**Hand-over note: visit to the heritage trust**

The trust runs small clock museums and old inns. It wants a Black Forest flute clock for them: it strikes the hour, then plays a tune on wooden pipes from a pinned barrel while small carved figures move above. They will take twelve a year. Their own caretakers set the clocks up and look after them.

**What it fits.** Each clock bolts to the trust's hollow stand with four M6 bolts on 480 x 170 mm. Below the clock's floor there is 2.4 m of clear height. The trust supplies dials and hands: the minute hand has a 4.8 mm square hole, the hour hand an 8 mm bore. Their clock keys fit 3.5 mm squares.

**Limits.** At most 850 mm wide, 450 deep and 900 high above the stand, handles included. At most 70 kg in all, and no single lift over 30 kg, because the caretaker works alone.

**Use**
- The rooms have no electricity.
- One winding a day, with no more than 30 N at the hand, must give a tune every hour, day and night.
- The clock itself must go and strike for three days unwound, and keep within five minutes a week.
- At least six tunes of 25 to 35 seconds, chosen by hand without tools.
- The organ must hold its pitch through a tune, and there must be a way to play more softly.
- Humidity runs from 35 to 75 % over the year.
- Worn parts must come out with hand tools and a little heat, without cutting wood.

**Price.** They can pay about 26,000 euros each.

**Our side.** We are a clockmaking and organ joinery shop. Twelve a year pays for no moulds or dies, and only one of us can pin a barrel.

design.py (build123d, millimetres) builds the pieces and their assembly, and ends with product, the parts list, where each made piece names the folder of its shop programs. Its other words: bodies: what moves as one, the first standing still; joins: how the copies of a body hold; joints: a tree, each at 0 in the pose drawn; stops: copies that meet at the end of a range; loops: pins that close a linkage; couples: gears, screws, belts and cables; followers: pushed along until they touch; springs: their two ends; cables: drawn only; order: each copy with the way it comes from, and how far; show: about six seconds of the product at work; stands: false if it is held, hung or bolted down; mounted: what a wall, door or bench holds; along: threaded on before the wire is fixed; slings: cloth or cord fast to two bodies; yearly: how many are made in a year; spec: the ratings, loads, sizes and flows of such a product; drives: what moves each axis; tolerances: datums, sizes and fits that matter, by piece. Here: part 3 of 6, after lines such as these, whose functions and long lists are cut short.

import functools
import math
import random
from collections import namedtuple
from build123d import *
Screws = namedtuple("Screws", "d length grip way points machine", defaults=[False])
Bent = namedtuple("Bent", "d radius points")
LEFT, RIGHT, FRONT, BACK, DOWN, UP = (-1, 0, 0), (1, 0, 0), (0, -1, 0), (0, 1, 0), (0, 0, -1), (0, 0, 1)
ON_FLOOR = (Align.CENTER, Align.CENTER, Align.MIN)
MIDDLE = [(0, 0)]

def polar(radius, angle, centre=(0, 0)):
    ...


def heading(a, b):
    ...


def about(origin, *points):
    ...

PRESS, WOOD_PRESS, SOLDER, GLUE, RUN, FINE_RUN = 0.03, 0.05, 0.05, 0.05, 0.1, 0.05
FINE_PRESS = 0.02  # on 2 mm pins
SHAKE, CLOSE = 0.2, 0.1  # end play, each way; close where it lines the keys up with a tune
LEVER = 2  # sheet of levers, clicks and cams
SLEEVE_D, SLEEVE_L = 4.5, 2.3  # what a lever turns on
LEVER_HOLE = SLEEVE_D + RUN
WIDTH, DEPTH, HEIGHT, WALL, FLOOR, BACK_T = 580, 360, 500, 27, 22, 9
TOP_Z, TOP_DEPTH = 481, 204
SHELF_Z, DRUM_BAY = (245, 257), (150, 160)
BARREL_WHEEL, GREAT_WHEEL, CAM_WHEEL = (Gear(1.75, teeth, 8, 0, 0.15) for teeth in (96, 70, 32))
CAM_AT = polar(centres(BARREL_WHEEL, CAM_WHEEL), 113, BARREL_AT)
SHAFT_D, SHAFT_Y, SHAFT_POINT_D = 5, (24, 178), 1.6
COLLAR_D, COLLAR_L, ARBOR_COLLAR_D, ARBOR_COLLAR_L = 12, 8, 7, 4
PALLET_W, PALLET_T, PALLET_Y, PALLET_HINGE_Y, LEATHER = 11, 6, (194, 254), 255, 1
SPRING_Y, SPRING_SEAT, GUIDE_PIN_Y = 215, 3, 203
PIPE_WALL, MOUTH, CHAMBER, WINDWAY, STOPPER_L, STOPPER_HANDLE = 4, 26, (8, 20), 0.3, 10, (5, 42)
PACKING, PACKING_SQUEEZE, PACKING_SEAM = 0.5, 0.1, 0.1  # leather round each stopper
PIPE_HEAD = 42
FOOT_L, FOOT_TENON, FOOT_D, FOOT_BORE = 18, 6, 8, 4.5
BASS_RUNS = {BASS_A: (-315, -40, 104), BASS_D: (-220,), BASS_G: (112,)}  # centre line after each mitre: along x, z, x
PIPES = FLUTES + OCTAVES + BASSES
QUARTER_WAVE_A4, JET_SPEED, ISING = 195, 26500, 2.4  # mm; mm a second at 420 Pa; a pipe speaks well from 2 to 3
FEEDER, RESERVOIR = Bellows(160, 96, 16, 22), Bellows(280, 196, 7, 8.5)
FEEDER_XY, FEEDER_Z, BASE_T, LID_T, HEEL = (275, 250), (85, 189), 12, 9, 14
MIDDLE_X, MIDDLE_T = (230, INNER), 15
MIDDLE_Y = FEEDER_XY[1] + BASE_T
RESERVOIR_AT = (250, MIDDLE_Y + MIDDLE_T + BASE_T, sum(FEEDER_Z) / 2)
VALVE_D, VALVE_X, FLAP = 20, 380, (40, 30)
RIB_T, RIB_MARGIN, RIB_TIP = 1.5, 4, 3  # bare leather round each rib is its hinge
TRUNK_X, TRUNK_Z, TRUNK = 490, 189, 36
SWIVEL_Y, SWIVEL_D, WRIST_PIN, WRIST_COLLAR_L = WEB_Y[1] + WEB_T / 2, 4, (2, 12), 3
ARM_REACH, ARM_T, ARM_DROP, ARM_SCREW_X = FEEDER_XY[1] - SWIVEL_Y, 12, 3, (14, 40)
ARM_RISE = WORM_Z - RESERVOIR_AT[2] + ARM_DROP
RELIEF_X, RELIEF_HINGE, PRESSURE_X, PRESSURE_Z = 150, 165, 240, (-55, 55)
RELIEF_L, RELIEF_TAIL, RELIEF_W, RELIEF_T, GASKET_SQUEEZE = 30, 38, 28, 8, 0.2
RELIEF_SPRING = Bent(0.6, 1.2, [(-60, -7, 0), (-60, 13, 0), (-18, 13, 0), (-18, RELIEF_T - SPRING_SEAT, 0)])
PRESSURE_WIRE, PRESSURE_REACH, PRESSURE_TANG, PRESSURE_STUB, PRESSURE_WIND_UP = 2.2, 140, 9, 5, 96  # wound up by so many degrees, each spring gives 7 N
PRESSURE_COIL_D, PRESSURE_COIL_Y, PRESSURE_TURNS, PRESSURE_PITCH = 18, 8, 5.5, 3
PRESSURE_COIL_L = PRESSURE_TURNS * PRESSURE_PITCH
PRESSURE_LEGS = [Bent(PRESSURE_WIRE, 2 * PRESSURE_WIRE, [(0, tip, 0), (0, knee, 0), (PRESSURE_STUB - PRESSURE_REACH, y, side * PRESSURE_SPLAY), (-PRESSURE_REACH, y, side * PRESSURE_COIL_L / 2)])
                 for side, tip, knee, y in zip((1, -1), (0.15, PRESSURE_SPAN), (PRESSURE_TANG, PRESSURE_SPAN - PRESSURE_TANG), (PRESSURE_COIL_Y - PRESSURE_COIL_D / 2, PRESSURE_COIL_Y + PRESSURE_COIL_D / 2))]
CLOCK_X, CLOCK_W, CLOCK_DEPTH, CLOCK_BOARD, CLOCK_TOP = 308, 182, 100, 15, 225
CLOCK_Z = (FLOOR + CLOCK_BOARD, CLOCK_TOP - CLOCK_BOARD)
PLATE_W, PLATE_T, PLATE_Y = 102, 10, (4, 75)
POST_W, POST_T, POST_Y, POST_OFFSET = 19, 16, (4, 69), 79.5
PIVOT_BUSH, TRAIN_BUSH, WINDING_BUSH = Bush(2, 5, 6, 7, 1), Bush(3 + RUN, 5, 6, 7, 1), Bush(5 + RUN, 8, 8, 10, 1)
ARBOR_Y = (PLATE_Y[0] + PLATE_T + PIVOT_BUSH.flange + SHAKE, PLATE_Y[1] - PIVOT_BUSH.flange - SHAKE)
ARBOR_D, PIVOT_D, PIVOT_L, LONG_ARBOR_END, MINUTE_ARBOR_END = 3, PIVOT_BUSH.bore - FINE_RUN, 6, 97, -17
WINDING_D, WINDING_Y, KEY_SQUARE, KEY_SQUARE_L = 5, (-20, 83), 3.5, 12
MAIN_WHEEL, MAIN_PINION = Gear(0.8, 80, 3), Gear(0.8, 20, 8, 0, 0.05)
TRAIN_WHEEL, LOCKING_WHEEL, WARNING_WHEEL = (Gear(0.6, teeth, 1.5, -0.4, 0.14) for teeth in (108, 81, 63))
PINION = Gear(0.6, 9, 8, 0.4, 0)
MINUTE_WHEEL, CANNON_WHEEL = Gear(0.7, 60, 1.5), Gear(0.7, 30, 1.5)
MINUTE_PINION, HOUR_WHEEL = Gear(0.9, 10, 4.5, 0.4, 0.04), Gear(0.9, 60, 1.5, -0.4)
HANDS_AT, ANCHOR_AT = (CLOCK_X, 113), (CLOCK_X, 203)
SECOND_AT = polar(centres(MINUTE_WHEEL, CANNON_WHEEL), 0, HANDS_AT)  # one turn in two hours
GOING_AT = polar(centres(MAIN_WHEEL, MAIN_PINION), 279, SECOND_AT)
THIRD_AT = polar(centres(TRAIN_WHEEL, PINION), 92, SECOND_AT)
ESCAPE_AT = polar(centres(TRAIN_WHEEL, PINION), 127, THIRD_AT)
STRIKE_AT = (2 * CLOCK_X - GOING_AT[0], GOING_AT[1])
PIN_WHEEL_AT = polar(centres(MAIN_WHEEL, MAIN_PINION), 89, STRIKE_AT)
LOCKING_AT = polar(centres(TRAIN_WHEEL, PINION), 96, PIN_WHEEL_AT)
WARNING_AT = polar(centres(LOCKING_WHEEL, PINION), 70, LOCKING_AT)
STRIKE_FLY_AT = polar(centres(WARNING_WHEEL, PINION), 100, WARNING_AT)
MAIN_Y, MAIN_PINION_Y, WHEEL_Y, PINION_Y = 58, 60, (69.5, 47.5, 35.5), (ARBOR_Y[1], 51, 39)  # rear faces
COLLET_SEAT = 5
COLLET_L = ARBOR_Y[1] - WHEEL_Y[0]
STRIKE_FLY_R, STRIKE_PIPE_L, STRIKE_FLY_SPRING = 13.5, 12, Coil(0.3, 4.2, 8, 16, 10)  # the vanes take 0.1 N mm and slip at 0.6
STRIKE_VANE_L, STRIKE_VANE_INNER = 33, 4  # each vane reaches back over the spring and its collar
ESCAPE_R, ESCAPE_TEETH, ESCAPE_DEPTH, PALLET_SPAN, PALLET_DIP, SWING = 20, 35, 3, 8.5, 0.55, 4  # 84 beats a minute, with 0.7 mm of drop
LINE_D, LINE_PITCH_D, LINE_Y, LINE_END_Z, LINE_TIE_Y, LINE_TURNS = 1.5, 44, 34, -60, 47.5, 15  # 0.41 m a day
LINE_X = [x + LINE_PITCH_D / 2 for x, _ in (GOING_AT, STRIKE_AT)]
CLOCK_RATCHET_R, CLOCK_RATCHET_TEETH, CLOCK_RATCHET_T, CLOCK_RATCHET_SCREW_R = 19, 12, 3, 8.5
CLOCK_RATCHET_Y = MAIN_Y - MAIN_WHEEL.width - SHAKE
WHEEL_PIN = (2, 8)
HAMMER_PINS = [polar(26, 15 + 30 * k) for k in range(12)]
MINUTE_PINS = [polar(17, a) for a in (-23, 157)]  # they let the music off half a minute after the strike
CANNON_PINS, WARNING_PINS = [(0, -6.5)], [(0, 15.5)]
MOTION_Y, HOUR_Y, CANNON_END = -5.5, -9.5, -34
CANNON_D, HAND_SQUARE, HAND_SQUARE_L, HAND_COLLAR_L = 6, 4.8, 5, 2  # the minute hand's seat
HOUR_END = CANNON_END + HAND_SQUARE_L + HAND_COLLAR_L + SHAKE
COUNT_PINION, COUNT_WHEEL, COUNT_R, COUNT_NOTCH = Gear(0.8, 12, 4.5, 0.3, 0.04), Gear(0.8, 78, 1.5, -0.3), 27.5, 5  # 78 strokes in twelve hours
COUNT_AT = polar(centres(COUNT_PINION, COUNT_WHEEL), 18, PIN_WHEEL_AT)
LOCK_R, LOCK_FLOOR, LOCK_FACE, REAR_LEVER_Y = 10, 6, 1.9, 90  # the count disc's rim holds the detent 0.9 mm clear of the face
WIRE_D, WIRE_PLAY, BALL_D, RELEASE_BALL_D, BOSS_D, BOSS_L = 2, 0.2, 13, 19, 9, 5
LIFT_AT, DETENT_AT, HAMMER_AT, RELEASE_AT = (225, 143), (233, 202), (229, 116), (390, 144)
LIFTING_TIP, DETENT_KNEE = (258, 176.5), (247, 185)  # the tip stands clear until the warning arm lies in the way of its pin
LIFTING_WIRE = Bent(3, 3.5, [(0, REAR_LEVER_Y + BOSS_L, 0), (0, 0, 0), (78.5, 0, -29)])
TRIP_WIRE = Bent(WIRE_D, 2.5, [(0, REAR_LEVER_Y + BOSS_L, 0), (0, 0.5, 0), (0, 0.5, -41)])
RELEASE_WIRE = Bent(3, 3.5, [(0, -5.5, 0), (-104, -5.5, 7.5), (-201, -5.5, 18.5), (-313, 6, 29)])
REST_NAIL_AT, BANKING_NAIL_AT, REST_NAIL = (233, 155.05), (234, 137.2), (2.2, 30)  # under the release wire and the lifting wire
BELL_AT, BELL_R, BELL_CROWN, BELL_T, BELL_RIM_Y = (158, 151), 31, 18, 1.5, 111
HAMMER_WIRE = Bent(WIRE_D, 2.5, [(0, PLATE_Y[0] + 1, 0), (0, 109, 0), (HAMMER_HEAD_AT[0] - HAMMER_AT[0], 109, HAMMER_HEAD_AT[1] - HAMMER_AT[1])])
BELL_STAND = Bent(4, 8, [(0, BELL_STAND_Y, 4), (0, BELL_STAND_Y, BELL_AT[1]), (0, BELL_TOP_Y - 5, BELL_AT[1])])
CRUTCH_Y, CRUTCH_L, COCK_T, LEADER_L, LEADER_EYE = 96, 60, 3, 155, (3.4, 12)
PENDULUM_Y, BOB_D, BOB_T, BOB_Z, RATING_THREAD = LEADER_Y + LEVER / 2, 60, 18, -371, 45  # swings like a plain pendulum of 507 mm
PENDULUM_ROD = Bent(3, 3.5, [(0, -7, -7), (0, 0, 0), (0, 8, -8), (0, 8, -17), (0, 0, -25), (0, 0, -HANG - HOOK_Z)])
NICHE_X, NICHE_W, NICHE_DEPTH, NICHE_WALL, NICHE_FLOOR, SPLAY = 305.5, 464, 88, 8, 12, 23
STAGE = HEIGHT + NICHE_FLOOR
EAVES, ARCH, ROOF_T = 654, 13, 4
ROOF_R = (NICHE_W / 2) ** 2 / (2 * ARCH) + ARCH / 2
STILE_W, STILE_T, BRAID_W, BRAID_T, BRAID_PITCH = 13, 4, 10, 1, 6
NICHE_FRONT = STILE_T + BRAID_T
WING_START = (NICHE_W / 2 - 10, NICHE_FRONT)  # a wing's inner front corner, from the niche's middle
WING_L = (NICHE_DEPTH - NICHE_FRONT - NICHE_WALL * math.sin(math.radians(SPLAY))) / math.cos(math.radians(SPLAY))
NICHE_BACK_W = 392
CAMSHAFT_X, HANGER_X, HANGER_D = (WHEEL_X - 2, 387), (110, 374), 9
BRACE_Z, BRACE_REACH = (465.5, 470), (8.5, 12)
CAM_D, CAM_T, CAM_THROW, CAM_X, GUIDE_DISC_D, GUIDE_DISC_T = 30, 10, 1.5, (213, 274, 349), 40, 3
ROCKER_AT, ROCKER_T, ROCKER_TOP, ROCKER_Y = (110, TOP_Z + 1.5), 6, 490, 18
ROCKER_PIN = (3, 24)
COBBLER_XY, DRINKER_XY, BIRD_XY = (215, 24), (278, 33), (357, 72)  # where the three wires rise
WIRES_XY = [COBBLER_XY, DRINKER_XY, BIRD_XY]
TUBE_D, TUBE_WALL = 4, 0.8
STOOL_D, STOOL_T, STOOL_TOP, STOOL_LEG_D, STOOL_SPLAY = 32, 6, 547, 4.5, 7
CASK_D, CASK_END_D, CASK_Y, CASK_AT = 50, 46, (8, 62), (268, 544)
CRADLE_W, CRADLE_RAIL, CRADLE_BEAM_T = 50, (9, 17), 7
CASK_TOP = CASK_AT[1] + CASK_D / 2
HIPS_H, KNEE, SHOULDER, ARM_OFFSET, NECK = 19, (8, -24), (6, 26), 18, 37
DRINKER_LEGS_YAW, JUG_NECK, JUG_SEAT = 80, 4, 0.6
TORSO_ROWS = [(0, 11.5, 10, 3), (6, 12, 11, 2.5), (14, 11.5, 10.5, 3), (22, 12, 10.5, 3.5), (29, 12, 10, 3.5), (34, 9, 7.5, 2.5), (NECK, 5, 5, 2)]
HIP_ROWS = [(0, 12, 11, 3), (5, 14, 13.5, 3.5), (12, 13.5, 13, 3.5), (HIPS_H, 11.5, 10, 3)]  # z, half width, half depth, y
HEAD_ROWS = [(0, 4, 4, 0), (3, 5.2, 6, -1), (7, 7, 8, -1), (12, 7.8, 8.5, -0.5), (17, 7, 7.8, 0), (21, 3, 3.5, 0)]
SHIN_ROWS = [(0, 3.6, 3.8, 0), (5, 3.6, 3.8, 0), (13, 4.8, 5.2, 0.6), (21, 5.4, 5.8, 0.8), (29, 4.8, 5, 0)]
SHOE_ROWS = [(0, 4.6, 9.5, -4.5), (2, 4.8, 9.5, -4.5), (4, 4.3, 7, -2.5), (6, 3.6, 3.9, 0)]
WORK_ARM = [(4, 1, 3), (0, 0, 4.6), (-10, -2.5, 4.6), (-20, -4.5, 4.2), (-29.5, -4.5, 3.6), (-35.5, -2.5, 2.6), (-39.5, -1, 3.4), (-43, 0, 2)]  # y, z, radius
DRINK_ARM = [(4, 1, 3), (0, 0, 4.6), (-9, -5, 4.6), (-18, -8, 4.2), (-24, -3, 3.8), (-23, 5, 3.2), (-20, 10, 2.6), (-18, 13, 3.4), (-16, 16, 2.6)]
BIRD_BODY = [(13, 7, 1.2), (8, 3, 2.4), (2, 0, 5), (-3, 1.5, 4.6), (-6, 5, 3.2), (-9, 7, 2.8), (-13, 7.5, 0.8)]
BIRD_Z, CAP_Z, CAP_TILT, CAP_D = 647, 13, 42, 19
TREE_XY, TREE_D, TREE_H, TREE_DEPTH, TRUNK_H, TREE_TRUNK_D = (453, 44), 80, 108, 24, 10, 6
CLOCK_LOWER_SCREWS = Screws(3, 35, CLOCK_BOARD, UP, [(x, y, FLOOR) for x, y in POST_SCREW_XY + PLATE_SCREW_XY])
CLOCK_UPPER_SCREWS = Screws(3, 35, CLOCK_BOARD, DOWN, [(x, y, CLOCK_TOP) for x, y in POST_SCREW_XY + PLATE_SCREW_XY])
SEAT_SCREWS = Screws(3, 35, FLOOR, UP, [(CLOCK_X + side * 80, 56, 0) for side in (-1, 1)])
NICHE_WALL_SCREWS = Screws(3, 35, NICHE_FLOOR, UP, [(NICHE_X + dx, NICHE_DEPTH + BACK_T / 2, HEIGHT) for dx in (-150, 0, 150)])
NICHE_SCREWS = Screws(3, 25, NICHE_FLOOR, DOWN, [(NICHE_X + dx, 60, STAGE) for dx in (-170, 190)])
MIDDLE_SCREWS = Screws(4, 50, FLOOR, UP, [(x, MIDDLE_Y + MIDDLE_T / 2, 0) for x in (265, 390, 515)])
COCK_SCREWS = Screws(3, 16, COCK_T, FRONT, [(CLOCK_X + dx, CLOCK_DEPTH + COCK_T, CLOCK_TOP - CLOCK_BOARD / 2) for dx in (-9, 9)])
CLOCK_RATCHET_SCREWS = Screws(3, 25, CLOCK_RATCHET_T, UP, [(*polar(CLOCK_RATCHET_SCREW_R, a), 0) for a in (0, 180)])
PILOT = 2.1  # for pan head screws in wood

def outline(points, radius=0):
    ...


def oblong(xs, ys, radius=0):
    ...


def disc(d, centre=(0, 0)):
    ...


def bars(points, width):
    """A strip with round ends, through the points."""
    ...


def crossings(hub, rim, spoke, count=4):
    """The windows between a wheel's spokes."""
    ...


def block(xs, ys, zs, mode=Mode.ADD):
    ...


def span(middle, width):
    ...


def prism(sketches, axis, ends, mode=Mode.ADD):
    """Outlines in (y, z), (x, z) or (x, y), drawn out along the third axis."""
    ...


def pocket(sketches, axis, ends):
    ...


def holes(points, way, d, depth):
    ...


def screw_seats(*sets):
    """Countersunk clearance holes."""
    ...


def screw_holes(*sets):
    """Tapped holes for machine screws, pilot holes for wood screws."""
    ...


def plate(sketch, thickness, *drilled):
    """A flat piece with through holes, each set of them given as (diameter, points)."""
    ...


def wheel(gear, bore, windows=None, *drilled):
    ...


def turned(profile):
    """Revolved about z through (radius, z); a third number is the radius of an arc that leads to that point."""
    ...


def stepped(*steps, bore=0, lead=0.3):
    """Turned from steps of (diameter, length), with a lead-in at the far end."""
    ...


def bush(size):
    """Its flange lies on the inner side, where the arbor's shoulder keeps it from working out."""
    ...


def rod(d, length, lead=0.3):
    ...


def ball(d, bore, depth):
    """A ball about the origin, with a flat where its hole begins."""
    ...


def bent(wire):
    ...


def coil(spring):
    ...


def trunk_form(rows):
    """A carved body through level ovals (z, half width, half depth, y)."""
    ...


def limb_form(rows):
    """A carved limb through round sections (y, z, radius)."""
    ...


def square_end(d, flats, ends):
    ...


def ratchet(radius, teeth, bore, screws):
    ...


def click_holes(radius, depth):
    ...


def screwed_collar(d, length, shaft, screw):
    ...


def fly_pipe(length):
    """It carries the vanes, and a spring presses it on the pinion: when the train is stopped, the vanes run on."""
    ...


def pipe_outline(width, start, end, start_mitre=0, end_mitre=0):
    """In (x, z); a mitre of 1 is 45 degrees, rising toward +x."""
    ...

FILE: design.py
def make_pipe_front(width, length, mitre=0):
    """Its bevelled lower end is the pipe's lip."""
    pitches = [440 * 2 ** ((pipe.note - 69) / 12) for pipe in PIPES if pipe.length == length]
    cut_up = round((WINDWAY * (JET_SPEED * len(pitches) / sum(pitches) / ISING) ** 2) ** (1 / 3), 1)
    lip, out, face = MOUTH + cut_up, -width / 2, PIPE_WALL - width / 2
    with BuildPart() as part:
        prism(pipe_outline(width, lip, length if mitre else length - PIPE_HEAD, 0, mitre), "y", (out, face))
        pocket(outline([(face, lip), (out, lip), (out, lip + PIPE_WALL * math.tan(math.radians(60)))]), "x", span(0, width))
    return part.part


def make_pipe_cap(width):
    with BuildPart() as part:
        block(span(0, width), (-width / 2, PIPE_WALL - width / 2), (0, MOUTH))
    return part.part


def make_pipe_run(pipe, leg):
    """A mitred length of a bass pipe, sawn from a glued-up square tube."""
    runs, bore = BASS_RUNS[pipe], span(0, pipe.width - 2 * PIPE_WALL)
    length, mitre = abs(runs[leg]), math.copysign(1, runs[0])
    with BuildPart() as part:
        prism(pipe_outline(pipe.width, 0, length, mitre, -mitre * (leg < len(runs) - 1)), "y", span(0, pipe.width))
        block(bore, bore, (-pipe.width, length + pipe.width), Mode.SUBTRACT)
    return part.part


def stopper_side(width):
    return width - 2 * (PIPE_WALL + PACKING - PACKING_SQUEEZE)


def make_stopper(width):
    side = span(0, stopper_side(width))
    with BuildPart() as part:
        prism(oblong(side, side, PACKING), "z", (0, STOPPER_L))
        holes([(0, 0, STOPPER_L)], DOWN, STOPPER_HANDLE[0] + FINE_RUN, 6)
    return part.part


def make_stopper_leather(width):
    """A strip glued round the stopper. The pipe squeezes it: it seals, stays set, and slides for tuning."""
    inner, outer = span(0, stopper_side(width)), span(0, stopper_side(width) + 2 * PACKING)
    return plate(oblong(outer, outer, 2 * PACKING) - oblong(inner, inner, PACKING) - oblong(span(0, PACKING_SEAM), (0, width)), STOPPER_L)


def make_stopper_handle():
    return rod(*STOPPER_HANDLE, 0)


def make_short_stopper_handle():
    return rod(STOPPER_HANDLE[0], 20, 0)


def make_bass_stopper_handle():
    return rod(STOPPER_HANDLE[0], 115, 0)


def make_pipe_foot():
    toe, top, bore = FOOT_D / 2, (FOOT_D - 1 - FINE_RUN) / 2, FOOT_BORE / 2
    return turned([(bore, -FOOT_TENON), (toe, -FOOT_TENON), (toe, 0), (toe + 1, 0), (toe + 2.5, FOOT_L), (top, FOOT_L), (top, FOOT_L + FOOT_TENON), (bore, FOOT_L + FOOT_TENON)])


# ======== Bellows: each is drawn about its hinge, which lies along z; it opens toward +y

def end_bevel(size, thickness):
    return thickness * math.tan(math.radians(size.angle / 2))


def bellows_base(size, ports):
    with BuildPart() as part:
        prism(outline([(0, 0), (size.length, 0), (size.length + end_bevel(size, BASE_T), -BASE_T), (0, -BASE_T)]), "z", span(0, size.width))
        holes([(x, 0, z) for x, z in ports], FRONT, VALVE_D, BASE_T)
    return part.part


def bellows_lid(size, port):
    with BuildPart() as part:
        prism(outline([(-HEEL, 0), (size.length, 0), (size.length + end_bevel(size, LID_T), LID_T), (-HEEL, LID_T)]), "z", span(0, size.width))
        holes([(port, 0, 0)], BACK, VALVE_D, LID_T)
    return part.part


FEEDER_PORT = VALVE_X - FEEDER_XY[0]
WIND_PORTS = [*((VALVE_X, z) for z in FEEDER_Z), (TRUNK_X, TRUNK_Z)]


def make_feeder_base():
    return bellows_base(FEEDER, [(FEEDER_PORT, 0)])


def make_feeder_lid():
    with BuildPart() as part:
        add(bellows_lid(FEEDER, FEEDER_PORT))
        screw_seats(ARM_SCREWS)
    return part.part


ARM_SCREWS = Screws(3, 25, LID_T, BACK, [(x, 0, ARM_DROP) for x in ARM_SCREW_X])  # in the feeder lid's frame


def make_feeder_arm():
    """In the lid's frame; its tip stands square over the hinge."""
    way = 90 - FEEDER.angle
    tip, end = polar(ARM_REACH, way), polar(ARM_REACH + 10, way)
    with BuildPart() as part:
        prism(outline([(-10, LID_T), (60, LID_T), polar(7, way - 90, end), polar(7, way + 90, end)]), "z", span(ARM_DROP, ARM_T))
        holes([(*tip, ARM_DROP + ARM_T / 2)], DOWN, SWIVEL_D + RUN, ARM_T)
        screw_holes(ARM_SCREWS)
    return part.part


def make_swivel():
    """Stands in the feeder's arm, and lets the pump rod swing both ways."""
    foot = ARM_RISE + ARM_T / 2 + WRIST_COLLAR_L + 1
    with BuildPart() as part:
        with Locations((0, 0, -foot)):
            add(rod(SWIVEL_D + PRESS, foot + 4))
        holes([(0, -SWIVEL_D, 0)], BACK, WRIST_PIN[0], 2 * SWIVEL_D)
    return part.part


def make_wrist_collar():
    return stepped((7, WRIST_COLLAR_L), bore=SWIVEL_D)


def make_reservoir_base():
    return bellows_base(RESERVOIR, about(RESERVOIR_AT[::2], *WIND_PORTS))


def make_reservoir_lid():
    with BuildPart() as part:
        add(bellows_lid(RESERVOIR, RELIEF_X))
        holes([(PRESSURE_X, LID_T, z) for z in PRESSURE_Z], FRONT, 3.5, 4)
        holes([Vector(RELIEF_HINGE, LID_T + LEATHER) + RELIEF_SPRING.points[0]], BACK, RELIEF_SPRING.d + RUN, LID_T)
    return part.part


def gusset_sizes(size):
    """How far the boards' ends lie from the hinge, half their gape, half the free width of the leather there, and the depth of its fold."""
    reach, gape = polar(size.length, size.angle / 2)
    free = polar(size.length, size.full / 2)[1]
    return reach, gape, free, math.sqrt(free ** 2 - gape ** 2)


def crease_slope(size):
    """How far the crease of a side runs inward for each millimetre from the hinge."""
    return gusset_sizes(size)[3] / polar(size.length, size.full / 2)[0]


def side_folds(size, width):
    """Hollows both sides, each by a pyramid with its tip at the hinge."""
    reach, gape, _, _ = gusset_sizes(size)
    for side in (-1, 1):
        z = side * width / 2
        section = Plane.YZ.offset(2 * reach) * outline([(-2 * gape, z), (2 * gape, z), (0, z - side * 2 * reach * crease_slope(size))]).face()
        loft([Vertex(0, 0, z), section], mode=Mode.SUBTRACT)


def gusset_former(size):
    """What the leather lies on: the boards' edges, and the air between them."""
    reach, gape, _, depth = gusset_sizes(size)
    corners = [(-10, gape + 2 * LID_T), (reach, gape + 2 * LID_T), (reach, gape)]
    with BuildPart() as part:
        prism(outline([*corners, (reach + depth, 0), *((x, -y) for x, y in corners[::-1])]), "z", span(0, size.width))
        side_folds(size, size.width)
    return part.part


def gusset(size):
    """Leather round three edges of both boards; x halves the angle between them.

    Its sides are creased inward and its end outward; the folds are drawn flat only at the full angle.
    """
    reach, gape, free, depth = gusset_sizes(size)
    slant = LEATHER * free / gape
    corners = [(0, LID_T), (reach + LEATHER, gape + LID_T), (reach + LEATHER, gape + LEATHER * (free - gape) / depth)]
    with BuildPart() as part:
        prism(outline([*corners, (reach + depth + slant, 0), *((x, -y) for x, y in corners[::-1])]), "z", span(0, size.width + 2 * LEATHER))
        side_folds(size, size.width + 2 * slant)
        for side in (-1, 1):
            corner = Plane((reach, 0, side * size.width / 2), z_dir=((reach + depth) * crease_slope(size), 0, side * depth))
            split(bisect_by=corner.offset(LEATHER), keep=Keep.BOTTOM)
        add(gusset_former(size), mode=Mode.SUBTRACT)
    return part.part


def make_feeder_gusset():
    return gusset(FEEDER)


def make_reservoir_gusset():
    return gusset(RESERVOIR)


def rib(size, corner):
    """It stiffens half of a side's fold, and leaves more leather bare at the corner, which works most; x runs along the crease."""
    slope = math.tan(math.radians(size.full / 2))
    near, far = (2 * RIB_MARGIN + RIB_TIP) / slope, size.length - 2 * RIB_MARGIN
    with BuildPart() as part:
        prism(outline([(near, RIB_MARGIN), (far, RIB_MARGIN), (far, far * slope - corner), (near, RIB_MARGIN + RIB_TIP)]), "z", span(0, RIB_T))
    return part.part


def make_feeder_end_rib():
    """It keeps the end's fold from being sucked in; x runs along the crease."""
    reach, _, free, depth = gusset_sizes(FEEDER)
    narrow, wide = FEEDER.width / 2 - (reach + depth) * crease_slope(FEEDER), FEEDER.width / 2 - 2 * RIB_MARGIN
    with BuildPart() as part:
        prism(outline([(-narrow, RIB_MARGIN), (narrow, RIB_MARGIN), (wide, free - RIB_MARGIN), (-wide, free - RIB_MARGIN)]), "z", span(0, RIB_T))
    return part.part


def make_feeder_rib():
    return rib(FEEDER, 10)


def make_reservoir_rib():
    return rib(RESERVOIR, 6)


HINGE_LEG = 11


def hinge_leather(size):
    """Folded into the corner between the base's end and the lid's heel."""
    heel, inner = 180 + size.angle, polar(LEATHER / math.sin(math.radians(45 - size.angle / 2)), 225 + size.angle / 2)
    with BuildPart() as part:
        with BuildSketch() as section:
            add(outline([(0, 0), (0, -HINGE_LEG), (-LEATHER, -HINGE_LEG), inner, polar(LEATHER, heel + 90, polar(HINGE_LEG, heel)), polar(HINGE_LEG, heel)]))
            fillet(section.vertices().sort_by_distance((*inner, 0))[0], LEATHER)
            fillet(section.vertices().sort_by_distance((0, 0, 0))[0], 2 * LEATHER)
        extrude(amount=size.width / 2, both=True)
    return part.part


def make_feeder_hinge():
    return hinge_leather(FEEDER)


def make_reservoir_hinge():
    return hinge_leather(RESERVOIR)


def make_valve_flap():
    return plate(oblong(span(0, FLAP[0]), span(0, FLAP[1]), 3), LEATHER)


def make_relief_pallet():
    """About its heel. When the reservoir is full, its tail meets the screw in the spring rail and spills the wind."""
    with BuildPart() as part:
        prism(outline([(-RELIEF_L, 0), (0, 0), (0, RELIEF_T / 2), (RELIEF_TAIL, RELIEF_T / 2), (RELIEF_TAIL, RELIEF_T), (-RELIEF_L, RELIEF_T)]), "z", span(0, RELIEF_W))
        holes([RELIEF_SPRING.points[-1]], BACK, 1, SPRING_SEAT)
    return part.part


def make_relief_spring():
    return bent(RELIEF_SPRING)


def make_pressure_spring():
    """Its coil makes it so soft that the wind hardly falls as the reservoir sinks."""
    start = Plane((-PRESSURE_REACH, PRESSURE_COIL_Y, PRESSURE_COIL_L / 2), x_dir=FRONT, z_dir=DOWN).location
    with BuildPart() as part:
        with BuildLine() as path:
            for leg in PRESSURE_LEGS:
                FilletPolyline(*leg.points, radius=leg.radius)
            add(start * Edge.make_helix(PRESSURE_PITCH, PRESSURE_COIL_L, PRESSURE_COIL_D / 2))
        with BuildSketch(Plane(PRESSURE_LEGS[0].points[0], z_dir=BACK)):
            Circle(PRESSURE_WIRE / 2)
        sweep(path=path.wire())
    return part.part


def make_middle_board():
    with BuildPart() as part:
        block(MIDDLE_X, (MIDDLE_Y, MIDDLE_Y + MIDDLE_T), (FLOOR, SHELF_Z[0]))
        holes([(x, MIDDLE_Y, z) for x, z in WIND_PORTS], BACK, VALVE_D, MIDDLE_T)
        screw_holes(MIDDLE_SCREWS)
    return part.part


TRUNK_TOP = SHELF_Z[0] - LEATHER + GASKET_SQUEEZE - TRUNK_Z


def make_wind_trunk():
    with BuildPart() as part:
        block(span(0, TRUNK), span(0, TRUNK), (-30, TRUNK_TOP))
        holes([(0, 0, TRUNK_TOP)], DOWN, VALVE_D + 2, TRUNK_TOP + VALVE_D / 2 + 2)
        holes([(0, TRUNK / 2, 0)], FRONT, VALVE_D, TRUNK / 2)
    return part.part


def make_trunk_gasket():
    return plate(oblong(span(0, TRUNK), span(0, TRUNK), 1), LEATHER, (VALVE_D, MIDDLE))


# ======== Clock movement: wheels and levers are drawn as seen from the front, with z toward the viewer

BUSHINGS = [  # each arbor, with its bush in the front plate and in the back plate
    (GOING_AT, WINDING_BUSH, WINDING_BUSH), (STRIKE_AT, WINDING_BUSH, WINDING_BUSH), (SECOND_AT, TRAIN_BUSH, PIVOT_BUSH),
    *((p, PIVOT_BUSH, PIVOT_BUSH) for p in (THIRD_AT, ESCAPE_AT, WARNING_AT, STRIKE_FLY_AT)),
    *((p, PIVOT_BUSH, TRAIN_BUSH) for p in (PIN_WHEEL_AT, LOCKING_AT, ANCHOR_AT))]


def front_holes(points, y, d, depth):
    holes([(x, y, z) for x, z in points], BACK, d, depth)


def make_clock_bottom():
    with BuildPart() as part:
        block(span(CLOCK_X, CLOCK_W), (0, CLOCK_DEPTH), (FLOOR, CLOCK_Z[0]))
        pocket([bars([(x, y) for y in span(LINE_Y, 20)], 7) for x in LINE_X], "z", (FLOOR, CLOCK_Z[0]))
        screw_seats(CLOCK_LOWER_SCREWS)
        holes([(x, y, FLOOR) for x, y, _ in SEAT_SCREWS.points], UP, PILOT, CLOCK_BOARD)
    return part.part


def make_clock_top():
    with BuildPart() as part:
        block(span(CLOCK_X, CLOCK_W), (0, CLOCK_DEPTH), (CLOCK_Z[1], CLOCK_TOP))
        screw_seats(CLOCK_UPPER_SCREWS)
        screw_holes(COCK_SCREWS)
    return part.part


def clock_plate(side):
    block(span(CLOCK_X, PLATE_W), (PLATE_Y[side], PLATE_Y[side] + PLATE_T), CLOCK_Z)
    for point, *bushes in BUSHINGS:
        front_holes([point], PLATE_Y[side], bushes[side].d - WOOD_PRESS, PLATE_T)
    screw_holes(CLOCK_LOWER_SCREWS, CLOCK_UPPER_SCREWS)


def make_front_plate():
    with BuildPart() as part:
        clock_plate(0)
        front_holes([ANCHOR_AT], PLATE_Y[0], 10, PLATE_T - PIVOT_BUSH.length)
        front_holes([HANDS_AT], PLATE_Y[0], ARBOR_D - WOOD_PRESS, PLATE_T)
    return part.part


def make_back_plate():
    with BuildPart() as part:
        clock_plate(1)
        front_holes([COUNT_AT], PLATE_Y[1], PILOT, PLATE_T)
    return part.part


def clock_post(side, arbors, *nails):
    with BuildPart() as part:
        block(span(CLOCK_X + side * POST_OFFSET, POST_W), (POST_Y[0], POST_Y[0] + POST_T), CLOCK_Z)
        for spot, d in arbors:
            front_holes([spot], POST_Y[0], d + WIRE_PLAY, POST_T)
        for nail in nails:
            front_holes([nail], POST_Y[0], REST_NAIL[0] - 0.3, POST_T)
        screw_holes(CLOCK_LOWER_SCREWS, CLOCK_UPPER_SCREWS)
    return part.part


def make_left_post():
    return clock_post(-1, [(LIFT_AT, LIFTING_WIRE.d), (DETENT_AT, WIRE_D), (HAMMER_AT, WIRE_D)], REST_NAIL_AT)


def make_right_post():
    return clock_post(1, [(RELEASE_AT, WIRE_D)])


def make_pivot_bush():
    return bush(PIVOT_BUSH)


def make_train_bush():
    return bush(TRAIN_BUSH)


def make_winding_bush():
    return bush(WINDING_BUSH)


def make_train_arbor():
    return stepped((PIVOT_D, PIVOT_L), (ARBOR_D, ARBOR_Y[1] - ARBOR_Y[0]), (PIVOT_D, PIVOT_L))


def make_long_arbor():
    return stepped((ARBOR_D, LONG_ARBOR_END - ARBOR_Y[0]), (PIVOT_D, PIVOT_L))


def make_minute_arbor():
    return stepped((ARBOR_D, ARBOR_Y[1] - MINUTE_ARBOR_END), (PIVOT_D, PIVOT_L))


def make_winding_arbor():
    length = WINDING_Y[1] - WINDING_Y[0]
    with BuildPart() as part:
        Cylinder((WINDING_D + PRESS) / 2, length, align=ON_FLOOR)
        square_end(WINDING_D, KEY_SQUARE, (length - KEY_SQUARE_L, length))  # for a No. 5 clock key
    return part.part

def make_line_barrel():
    length, flange = CLOCK_RATCHET_Y - CLOCK_RATCHET_T - ARBOR_Y[0], (LINE_PITCH_D + 2, 3)
    with BuildPart() as part:
        with Locations((0, 0, CLOCK_RATCHET_T)):
            add(stepped(flange, (LINE_PITCH_D - LINE_D, length - 2 * flange[1]), flange, bore=WINDING_D + RUN, lead=0))
        holes([(LINE_PITCH_D / 2, 0, CLOCK_RATCHET_Y - LINE_TIE_Y)], LEFT, LINE_D + 0.1, 9)  # the line's end is glued in
        screw_holes(CLOCK_RATCHET_SCREWS)
    return part.part


def make_clock_ratchet():
    return ratchet(CLOCK_RATCHET_R, CLOCK_RATCHET_TEETH, WINDING_D, CLOCK_RATCHET_SCREWS)


def make_winding_sleeve():
    return stepped((8, ARBOR_Y[1] - MAIN_Y - SHAKE), bore=WINDING_D)


def make_main_wheel():
    with BuildPart() as part:
        add(wheel(MAIN_WHEEL, WINDING_D + RUN))
        click_holes(CLOCK_RATCHET_R, MAIN_WHEEL.width)
    return part.part


def make_main_pinion():
    return wheel(MAIN_PINION, ARBOR_D + SOLDER)


def make_pinion():
    return wheel(PINION, ARBOR_D + SOLDER)


def make_collet():
    return stepped((8, COLLET_L), (COLLET_SEAT + PRESS, 2.7), bore=ARBOR_D + SOLDER)


def make_arbor_collar():
    """It is also the hub of count pinion and crutch, which are timed on their arbors by its screw."""
    return screwed_collar(ARBOR_COLLAR_D, ARBOR_COLLAR_L, ARBOR_D, 2)  # M2


def make_train_wheel():
    return wheel(TRAIN_WHEEL, COLLET_SEAT, (7, 26, 4))


def make_pin_wheel():
    return wheel(TRAIN_WHEEL, COLLET_SEAT, (7, 23, 4), (WHEEL_PIN[0], HAMMER_PINS))


def make_locking_wheel():
    return wheel(LOCKING_WHEEL, COLLET_SEAT, (6, 19, 3.5))


def make_warning_wheel():
    return wheel(WARNING_WHEEL, COLLET_SEAT, (6, 13, 3), (WHEEL_PIN[0], WARNING_PINS))


def make_escape_wheel():
    step, root = 360 / ESCAPE_TEETH, ESCAPE_R - ESCAPE_DEPTH
    corners = [polar(r, k * step + a) for k in range(ESCAPE_TEETH) for r, a in ((root, -4), (ESCAPE_R, -0.5), (ESCAPE_R, 0), (root, 0))]
    return plate(outline(corners) - crossings(6, 14, 3), 1, (COLLET_SEAT, MIDDLE))


def pallet_angles():
    return [heading(ESCAPE_AT, ANCHOR_AT) + side * PALLET_SPAN * 180 / ESCAPE_TEETH for side in (-1, 1)]


def make_anchor():
    """Recoil pallets with faces at 45 degrees."""
    centre, = about(ANCHOR_AT, ESCAPE_AT)
    with BuildSketch() as shape:
        Circle(4)
        for angle in pallet_angles():
            *corners, arm = (polar(ahead, angle + 90, polar(ESCAPE_R + out, angle, centre))
                             for ahead, out in ((0, -PALLET_DIP), (0, 6), (-3.5, 6), (-3.5, 3.5 - PALLET_DIP), (-1.7, 6.5)))
            add([outline(corners), bars([(0, 0), arm], 4)])
    return plate(shape.sketch, 3, (ARBOR_D + SOLDER, MIDDLE))


def make_crutch():
    return plate(bars([(0, 0), (0, -CRUTCH_L)], 7), LEVER, (ARBOR_D + RUN, MIDDLE), (WHEEL_PIN[0], [(0, -CRUTCH_L)]))


def make_pendulum_cock():
    x, z = ANCHOR_AT
    with BuildPart() as part:
        prism(outline([(x - 5, z - 6), (x + 5, z - 6), (x + 16, CLOCK_Z[1]), (x + 16, CLOCK_TOP), (x - 16, CLOCK_TOP), (x - 16, CLOCK_Z[1])], 2), "y", (CLOCK_DEPTH, CLOCK_DEPTH + COCK_T))
        front_holes([ANCHOR_AT], CLOCK_DEPTH, WIRE_D, COCK_T)
        screw_seats(COCK_SCREWS)
    return part.part


def make_pendulum_stud():
    return stepped((5, 1.5), (WIRE_D + FINE_PRESS, SLEEVE_L + COCK_T))


def make_pendulum_leader():
    """It stays with the movement; the pendulum hooks into its eye once the clock is in place."""
    width, height = LEADER_EYE
    slot = bars([(0, z) for z in span(-CRUTCH_L, 6)], WHEEL_PIN[0] + 0.2)
    eye = bars([(0, z) for z in span(height / 2 - LEADER_L, height - width)], width)
    return plate(bars([(0, 0), (0, -LEADER_L)], 10) - slot - eye, LEVER, (WIRE_D + RUN, MIDDLE))


def make_pendulum_rod():
    return bent(PENDULUM_ROD)


def make_pendulum_bob():
    with BuildPart() as part:
        Cylinder(BOB_D / 2, BOB_T)
        chamfer(part.edges().sort_by(Axis.Z)[-1], 3)
        holes([(0, -BOB_D / 2, 0)], BACK, PENDULUM_ROD.d + 0.2, BOB_D)
    return part.part


def make_hand_stud():
    return rod(ARBOR_D + PRESS, PLATE_Y[0] + PLATE_T - CANNON_END + 5)


def make_cannon_pipe():
    length = PLATE_Y[0] - SHAKE - CANNON_END
    with BuildPart() as part:
        add(stepped((CANNON_D, length), bore=ARBOR_D + RUN, lead=0))
        square_end(CANNON_D, HAND_SQUARE, (length - HAND_SQUARE_L, length))
    return part.part


def make_cannon_wheel():
    return wheel(CANNON_WHEEL, CANNON_D + SOLDER, None, (WHEEL_PIN[0], CANNON_PINS))


HOUR_PIPE_Y = MOTION_Y - CANNON_WHEEL.width - SHAKE


def make_hour_pipe():
    return stepped((10, HOUR_PIPE_Y - HOUR_Y), (8, HOUR_Y - HOUR_END), bore=CANNON_D + RUN)


def make_hand_collar():
    """It keeps the hour pipe on, and is the minute hand's shoulder."""
    return stepped((8, HAND_COLLAR_L), bore=CANNON_D + GLUE)


def make_hour_wheel():
    """Four spokes that flare toward the hub."""
    with BuildSketch() as windows:
        with PolarLocations(0, 4):
            add(oblong((1.2, 60), (1.2, 60), 14))
        Circle(23, mode=Mode.INTERSECT)
    with BuildPart() as part:
        add(wheel(HOUR_WHEEL, 8 + SOLDER))
        pocket(windows.sketch, "z", (0, HOUR_WHEEL.width))
    return part.part


def make_minute_wheel():
    return wheel(MINUTE_WHEEL, ARBOR_D + RUN, (6, 14.5, 3), (WHEEL_PIN[0], MINUTE_PINS))


def make_minute_disc():
    return plate(disc(20), 0.5, (ARBOR_D + 0.2, MIDDLE))


def make_minute_pinion():
    return wheel(MINUTE_PINION, ARBOR_D + RUN)


def make_count_pinion():
    return wheel(COUNT_PINION, ARBOR_D + FINE_RUN)


def make_count_wheel():
    return wheel(COUNT_WHEEL, LEVER_HOLE, (7, 19, 4))


def nose_angle(centre, radius):
    """Where on a wheel the detent's nose moves straight out from its middle."""
    return heading(centre, DETENT_AT) - math.degrees(math.acos(radius / math.dist(centre, DETENT_AT)))


LOCK_ANGLE, COUNT_ANGLE = nose_angle(LOCKING_AT, LOCK_FLOOR + LOCK_FACE / 2), nose_angle(COUNT_AT, COUNT_R - COUNT_NOTCH / 2)


def make_count_disc():
    """A notch after 1, 2, 3 ... 12 strokes."""
    with BuildSketch() as shape:
        add(disc(2 * COUNT_R) - crossings(7, 19, 4))
        for hour in range(12):
            with PolarLocations(COUNT_R, 1, 360 * (hour * (hour + 1) / 2 - 3) / COUNT_WHEEL.teeth):
                Rectangle(2 * COUNT_NOTCH, 2.3, mode=Mode.SUBTRACT)
    return plate(shape.sketch, LEVER, (LEVER_HOLE, MIDDLE))


def make_count_sleeve():
    return stepped((9, 0.85), (SLEEVE_D, COUNT_WHEEL.width + SLEEVE_L), bore=3.1, lead=0)


def make_locking_cam():
    """Its rim lifts the detent out of the count disc at each stroke; its low face catches only a detent that has found a notch there."""
    notch = oblong((LOCK_FLOOR, 2 * LOCK_R), (-LOCK_R, 1.2)) + oblong((LOCK_FLOOR + LOCK_FACE, 2 * LOCK_R), (0, LOCK_R))
    return plate(disc(2 * LOCK_R) - notch, LEVER, (ARBOR_D + FINE_RUN, MIDDLE))


def make_detent():
    """One nose locks the cam, the other feels the count disc, and the lifting arm bears under it just short of the fork."""
    cam, count, knee, fork, crest = about(DETENT_AT, LOCKING_AT, COUNT_AT, DETENT_KNEE, (262, 182), (302, 174))
    with BuildSketch() as shape:
        add(disc(8))
        add(bars([(0, 0), knee, crest, polar(COUNT_R + 6, COUNT_ANGLE, count)], 6))
        add(bars([fork, polar(LOCK_R + 6, LOCK_ANGLE, cam)], 5))
        for centre, angle, floor, width in ((cam, LOCK_ANGLE, LOCK_FLOOR, 2), (count, COUNT_ANGLE, COUNT_R - COUNT_NOTCH + 0.3, 1.2)):
            add(Location((*centre, 0), angle) * oblong((floor, floor + 10), span(0, width)))
    return plate(shape.sketch, LEVER, (WIRE_D + RUN, MIDDLE))


def wire_lever(pivot, arbor_d, width, *arms):
    """A flat lever; its boss is set on a wire arbor with a screw."""
    with BuildSketch() as shape:
        Circle(3.5)
        for arm in arms:
            add(bars(about(pivot, pivot, *arm), width))
    return plate(shape.sketch, LEVER, (arbor_d + RUN, MIDDLE))


def make_lifting_arm():
    return wire_lever(LIFT_AT, LIFTING_WIRE.d, 5, [LIFTING_TIP])


def make_warning_arm():
    return wire_lever(LIFT_AT, LIFTING_WIRE.d, 3, [(266, 138), (281, 138), polar(20, 285, WARNING_AT)])


def make_hammer_tail():
    """The pins press its short arm down; the long one comes to rest on the lifting arbor."""
    width = 3
    rest = LIFT_AT[0] + (LIFTING_WIRE.d + width) / 2 + FINE_RUN
    return wire_lever(HAMMER_AT, WIRE_D, width, [(HAMMER_AT[0] + 15, HAMMER_AT[1] - 2)], [(rest, LIFT_AT[1] - 6), (rest, LIFT_AT[1] + 2)])


def make_lifting_wire():
    return bent(LIFTING_WIRE)


def make_trip_wire():
    return bent(TRIP_WIRE)


def make_hammer_wire():
    return bent(HAMMER_WIRE)


def make_release_wire():
    return bent(RELEASE_WIRE)


def make_release_arbor():
    return rod(WIRE_D, REAR_LEVER_Y + 4)


def make_release_plate():
    shape = outline([(0, 7), (-45, 7.5), (-45, -5), (-41, -18), (-31, -15.5), (1, -7)]) + disc(15)
    return plate(shape, LEVER, (WIRE_D + SOLDER, MIDDLE))


def wire_collar(arbor_d):
    return stepped((arbor_d + 3, 2.8), bore=arbor_d + SOLDER)


def make_lever_collar():
    return wire_collar(WIRE_D)


def make_lifting_collar():
    return wire_collar(LIFTING_WIRE.d)


def wire_boss(arbor_d):
    with BuildPart() as part:
        add(stepped((BOSS_D, BOSS_L), bore=arbor_d + RUN, lead=0))
        holes([(BOSS_D / 2, 0, BOSS_L / 2)], LEFT, 3, BOSS_D)  # M3
    return part.part


def make_lever_boss():
    return wire_boss(WIRE_D)


def make_lifting_boss():
    """It is also the hub of the locking cam, which stops the running train through its screw."""
    return wire_boss(LIFTING_WIRE.d)


def make_release_ball():
    """Let fall just after the hour has struck, it turns the warning lever back with 10 N mm, of which 5.5 are needed."""
    return ball(RELEASE_BALL_D, RELEASE_WIRE.d + SOLDER, RELEASE_BALL_D)


def make_hammer_ball():
    return ball(BALL_D, WIRE_D + SOLDER, BALL_D / 2)


def make_strike_fly():
    """One of two vanes, which balance each other."""
    root = oblong((-3, STRIKE_FLY_R), (0.5, STRIKE_PIPE_L - 0.5), 1)
    blade = oblong((STRIKE_VANE_INNER, STRIKE_FLY_R), (0.5, STRIKE_VANE_L), 1)
    return plate(root + blade, 0.5)


def make_strike_fly_pipe():
    return fly_pipe(STRIKE_PIPE_L)


def make_strike_fly_spring():
    return coil(STRIKE_FLY_SPRING)


def make_bell():
    flat, outer = BELL_R - BELL_T - BELL_CROWN, BELL_CROWN + BELL_T
    return turned([(2.2, 0), (flat, 0), (BELL_R, outer, outer), (BELL_R - BELL_T, outer), (flat, BELL_T, -BELL_CROWN), (2.2, BELL_T)])


def make_bell_stand():
    return bent(BELL_STAND)


# ======== Camshaft, niche and figures

def make_camshaft():
    return rod(SHAFT_D, CAMSHAFT_X[1] - CAMSHAFT_X[0])


def make_cam_wheel():
    return wheel(CAM_WHEEL, SHAFT_D + RUN)


def make_shaft_hanger():
    with BuildPart() as part:
        with Locations((0, 0, -7)):
            add(rod(HANGER_D, HEIGHT - CAM_AT[1] + 7, 0))
        holes([(-HANGER_D / 2, 0, 0)], RIGHT, SHAFT_D + RUN, HANGER_D)
    return part.part


def make_hanger_brace():
    return plate(outline([*((0, z) for z in BRACE_Z), *((x, TOP_Z) for x in BRACE_REACH)]), LEVER)


def make_figure_cam():
    return plate(disc(CAM_D, (CAM_THROW, 0)), CAM_T, (SHAFT_D + RUN, MIDDLE))


def make_guide_disc():
    return plate(disc(GUIDE_DISC_D), GUIDE_DISC_T, (SHAFT_D + RUN, MIDDLE))


def make_rocker():
    belly, y = CAM_AT[1] + CAM_D / 2, CAM_AT[0]
    corners = [(ROCKER_Y, ROCKER_TOP), (ROCKER_Y, ROCKER_TOP - 5), (y - 8, belly), (y + 8, belly), (ROCKER_AT[0] + 6, ROCKER_AT[1] - 5), (ROCKER_AT[0] + 6, ROCKER_TOP)]
    return plate(outline(about(ROCKER_AT, *corners), 1.5), ROCKER_T, (ROCKER_PIN[0] + 0.2, MIDDLE))


def figure_wire(seat):
    return rod(WIRE_D, seat + HIPS_H + SHOULDER[1] - 1.5 - ROCKER_TOP, 0.5)


def make_cobbler_wire():
    return figure_wire(STOOL_TOP)


def make_drinker_wire():
    return figure_wire(CASK_TOP)


def make_bird_wire():
    return rod(WIRE_D, BIRD_Z - ROCKER_TOP, 0.5)


def wire_tube(top):
    return stepped((TUBE_D, top - HEIGHT), bore=TUBE_D - 2 * TUBE_WALL, lead=0)


def make_short_tube():
    return wire_tube(STOOL_TOP + HIPS_H + 12)


def make_long_tube():
    return wire_tube(CASK_TOP + HIPS_H + 12)


def ceiling(x):
    """The roof's underside, x from the niche's middle."""
    return EAVES + ARCH - ROOF_R + math.sqrt(ROOF_R ** 2 - x ** 2)


def make_niche_floor():
    half, rear = NICHE_W / 2, NICHE_DEPTH + BACK_T
    side = [(half - STILE_W, 0), (half - STILE_W, NICHE_FRONT + 2), (half, NICHE_FRONT + 2), (half, NICHE_FRONT + 4), (NICHE_BACK_W / 2, rear)]
    with BuildPart() as part:
        prism(outline([*((NICHE_X + x, y) for x, y in side), *((NICHE_X - x, y) for x, y in side[::-1])]), "z", (HEIGHT, STAGE))
        holes([(*p, HEIGHT) for p in WIRES_XY], UP, TUBE_D + FINE_RUN, NICHE_FLOOR)
        holes([(*TREE_XY, HEIGHT)], UP, TREE_TRUNK_D + FINE_RUN, NICHE_FLOOR)
        screw_seats(NICHE_SCREWS, NICHE_WALL_SCREWS)
    return part.part


def make_niche_back():
    with BuildPart() as part:
        prism(oblong(span(NICHE_X, NICHE_BACK_W), (STAGE, EAVES + 2 * ARCH)) & disc(2 * ROOF_R, (NICHE_X, EAVES + ARCH - ROOF_R)), "y", (NICHE_DEPTH, NICHE_DEPTH + BACK_T))
        screw_holes(NICHE_WALL_SCREWS)
    return part.part


def wing_heights():
    """Of a wing's front and rear edge, where its outer face meets the roof."""
    outer = WING_START[0] + NICHE_WALL * math.cos(math.radians(SPLAY))
    return ceiling(outer) - STAGE, ceiling(outer - WING_L * math.sin(math.radians(SPLAY))) - STAGE


def make_niche_wing():
    front, rear = wing_heights()
    with BuildPart() as part:
        prism(outline([(0, 0), (WING_L, 0), (WING_L, rear), (0, front)]), "z", span(0, NICHE_WALL))
    return part.part


ROOF_PLAN = [(NICHE_W / 2 + 1, -2), (NICHE_W / 2 + 1, 10), (NICHE_BACK_W / 2 + 1, NICHE_DEPTH + BACK_T)]


def make_niche_roof():
    """About the middle of its underside's front edge."""
    with BuildPart() as part:
        prism(disc(2 * (ROOF_R + ROOF_T), (0, -ROOF_R)) - disc(2 * ROOF_R, (0, -ROOF_R)), "y", (-10, 2 * NICHE_DEPTH))
        prism(outline([*ROOF_PLAN, *((-x, y) for x, y in ROOF_PLAN[::-1])]), "z", (-2 * ARCH, 2 * ROOF_T), Mode.INTERSECT)
    return part.part


def make_niche_stile():
    return plate(oblong((0, EAVES - HEIGHT), span(0, STILE_W)), STILE_T)


def braid(length, sag=0):
    """Gilt paper border: a chain of pierced, overlapping roundels, which sags toward its ends."""
    count = int((length - BRAID_W) // BRAID_PITCH)
    line = [((k - count / 2) * BRAID_PITCH, -sag * (2 * k / count - 1) ** 2) for k in range(count + 1)]
    with BuildSketch() as shape:
        with Locations(*line):
            Circle(BRAID_W / 2)
            Rectangle(2.5, 2.5, rotation=45, mode=Mode.SUBTRACT)
    return plate(shape.sketch, BRAID_T)


def make_stile_braid():
    return braid(EAVES - HEIGHT)


def make_wing_braid():
    return braid(WING_L - 2)


def make_back_braid():
    return braid(NICHE_BACK_W - 20, ceiling(0) - ceiling(NICHE_BACK_W / 2 - 16))


def make_stool_seat():
    return plate(disc(STOOL_D), STOOL_T, (TUBE_D + FINE_RUN, MIDDLE))


def make_stool_leg():
    """Sawn off level at both ends."""
    height = STOOL_TOP - STOOL_T - STAGE
    with BuildPart() as part:
        Cylinder(STOOL_LEG_D / 2, 2 * height)
        Box(20, 20, height, rotation=(0, STOOL_SPLAY, 0), mode=Mode.INTERSECT)
    return part.part


def make_cask():
    half, end, belly = (CASK_Y[1] - CASK_Y[0]) / 2, CASK_END_D / 2, CASK_D / 2
    hoop = half - CRADLE_BEAM_T
    with BuildPart() as part:
        add(turned([(0, -half), (end, -half), (end, -hoop), (belly, -6, 65), (belly, 6), (end, hoop, 65), (end, half), (end - 2, half), (end - 2, half - 2), (0, half - 2)]))
        holes([(0, -14, half - 2)], DOWN, CASK_TAP.d + GLUE, 6)
        holes([(DRINKER_XY[0] - CASK_AT[0], -belly, sum(CASK_Y) / 2 - DRINKER_XY[1])], BACK, TUBE_D + FINE_RUN, CASK_D)
    return part.part


CASK_TAP = Bent(3, 3, [(0, 5, 0), (0, -6, 0), (0, -6, 10)])


def make_cask_tap():
    return bent(CASK_TAP)


def make_cradle_beam():
    return plate(oblong(span(0, CRADLE_W), (0, 13)) - disc(CASK_END_D, (0, CASK_AT[1] - STAGE)), CRADLE_BEAM_T)


def make_cradle_rail():
    return plate(oblong(span(0, CRADLE_RAIL[0]), (0, CRADLE_RAIL[1])), CASK_Y[1] - CASK_Y[0] + 4)


def make_mug():
    return turned([(0, 0), (3.4, 0), (4.2, 4, 12), (3.8, 8, 12), (2, 8), (2, 5), (0, 5)])


def make_jug():
    """The drinker's hand is glued to the flat on its neck."""
    with BuildPart() as part:
        add(turned([(0, -15), (5, -15), (6, -9, 20), (JUG_NECK, -JUG_NECK, 12), (JUG_NECK, JUG_NECK), (0, JUG_NECK)]))
        block(span(0, 2 * JUG_NECK), (JUG_NECK - JUG_SEAT, JUG_NECK), span(0, 2 * JUG_NECK), Mode.SUBTRACT)
    return part.part


def make_breeches():
    """Hips and thighs of a seated man who faces -y; his wire rises along z."""
    x, y = KNEE
    thigh = limb_form([(4, 8.5, 7.5), (-6, 8, 8), (-16, 6, 7.2), (y, 4.5, 6.6), (y - 4, 4, 5), (y - 6, 3.8, 2.2)])
    with BuildPart() as part:
        add(trunk_form([(-2, 11, 10, 3), *HIP_ROWS[1:]]))
        with Locations(*[Location((side * 4.5, 0, 0), side * math.degrees(math.atan((x - 4.5) / -y))) for side in (-1, 1)]):
            add(thigh)
        add(limb_form([(0, 7, 5.5), (-16, 6, 5.2), (y, 4.5, 4.6), (y - 4, 4, 3.6)]))  # lap
        split(bisect_by=Plane.XY)
        holes([(0, 0, 0)], UP, TUBE_D + FINE_RUN, HIPS_H)
    return part.part


def make_shin():
    return trunk_form(SHIN_ROWS)


def make_shoe():
    return trunk_form(SHOE_ROWS)


BACK_SLOT, BACK_SLOT_W, BACK_SLOT_Y = [(0, 20.5), (0, 30.5)], 5, -3.5


def make_torso():
    with BuildPart() as part:
        add(trunk_form(TORSO_ROWS))
        pocket(bars(BACK_SLOT, BACK_SLOT_W), "y", (BACK_SLOT_Y, 20))
        holes([(0, 0, 0)], UP, TUBE_D + FINE_RUN, BACK_SLOT[0][1])
        holes([(-ARM_OFFSET, *SHOULDER)], RIGHT, WIRE_D + RUN, 2 * ARM_OFFSET)
    return part.part


def make_back_panel():
    return plate(bars(BACK_SLOT, BACK_SLOT_W - FINE_RUN), 3)


def make_head():
    with BuildPart() as part:
        add(trunk_form(HEAD_ROWS))
        with Locations(Location((0, -8.4, 9.5), (-15, 0, 0))):
            Cone(2, 0.9, 5)  # nose
        split(bisect_by=Plane((0, 0, CAP_Z), z_dir=(0, *polar(1, 90 - CAP_TILT))), keep=Keep.BOTTOM)
        holes([(x, -10, 12.5) for x in (-3.2, 3.2)], BACK, 1.5, 3)  # eyes
        holes([(0, -10, 4.8)], BACK, 2, 3)  # mouth
    return part.part


def make_cap():
    r = CAP_D / 2
    return turned([(0, 0), (r, 0), (r, 1), (0, r, r + 0.1)])


def figure_arm(rows):
    with BuildPart() as part:
        add(limb_form(rows))
        holes([(-10, 0, 0)], RIGHT, WIRE_D + GLUE, 20)
    return part.part


def make_working_arm():
    return figure_arm(WORK_ARM)


def make_drinking_arm():
    return figure_arm(DRINK_ARM)


def make_shoulder_lever():
    return plate(bars([(0, 0), (-7, 0)], 3) + disc(5), 3, (WIRE_D, MIDDLE))


def make_shoulder_axle():
    return rod(WIRE_D + FINE_PRESS, 2 * ARM_OFFSET + 8)


def make_shoulder_pin():
    return rod(WIRE_D + FINE_PRESS, ARM_OFFSET + 9)


def make_shoulder_peg():
    return rod(WIRE_D, ARM_OFFSET - 2)


def make_bird():
    with BuildPart() as part:
        add(limb_form(BIRD_BODY))
        holes([(0, 0, 0)], DOWN, WIRE_D + GLUE, 8)
    return part.part
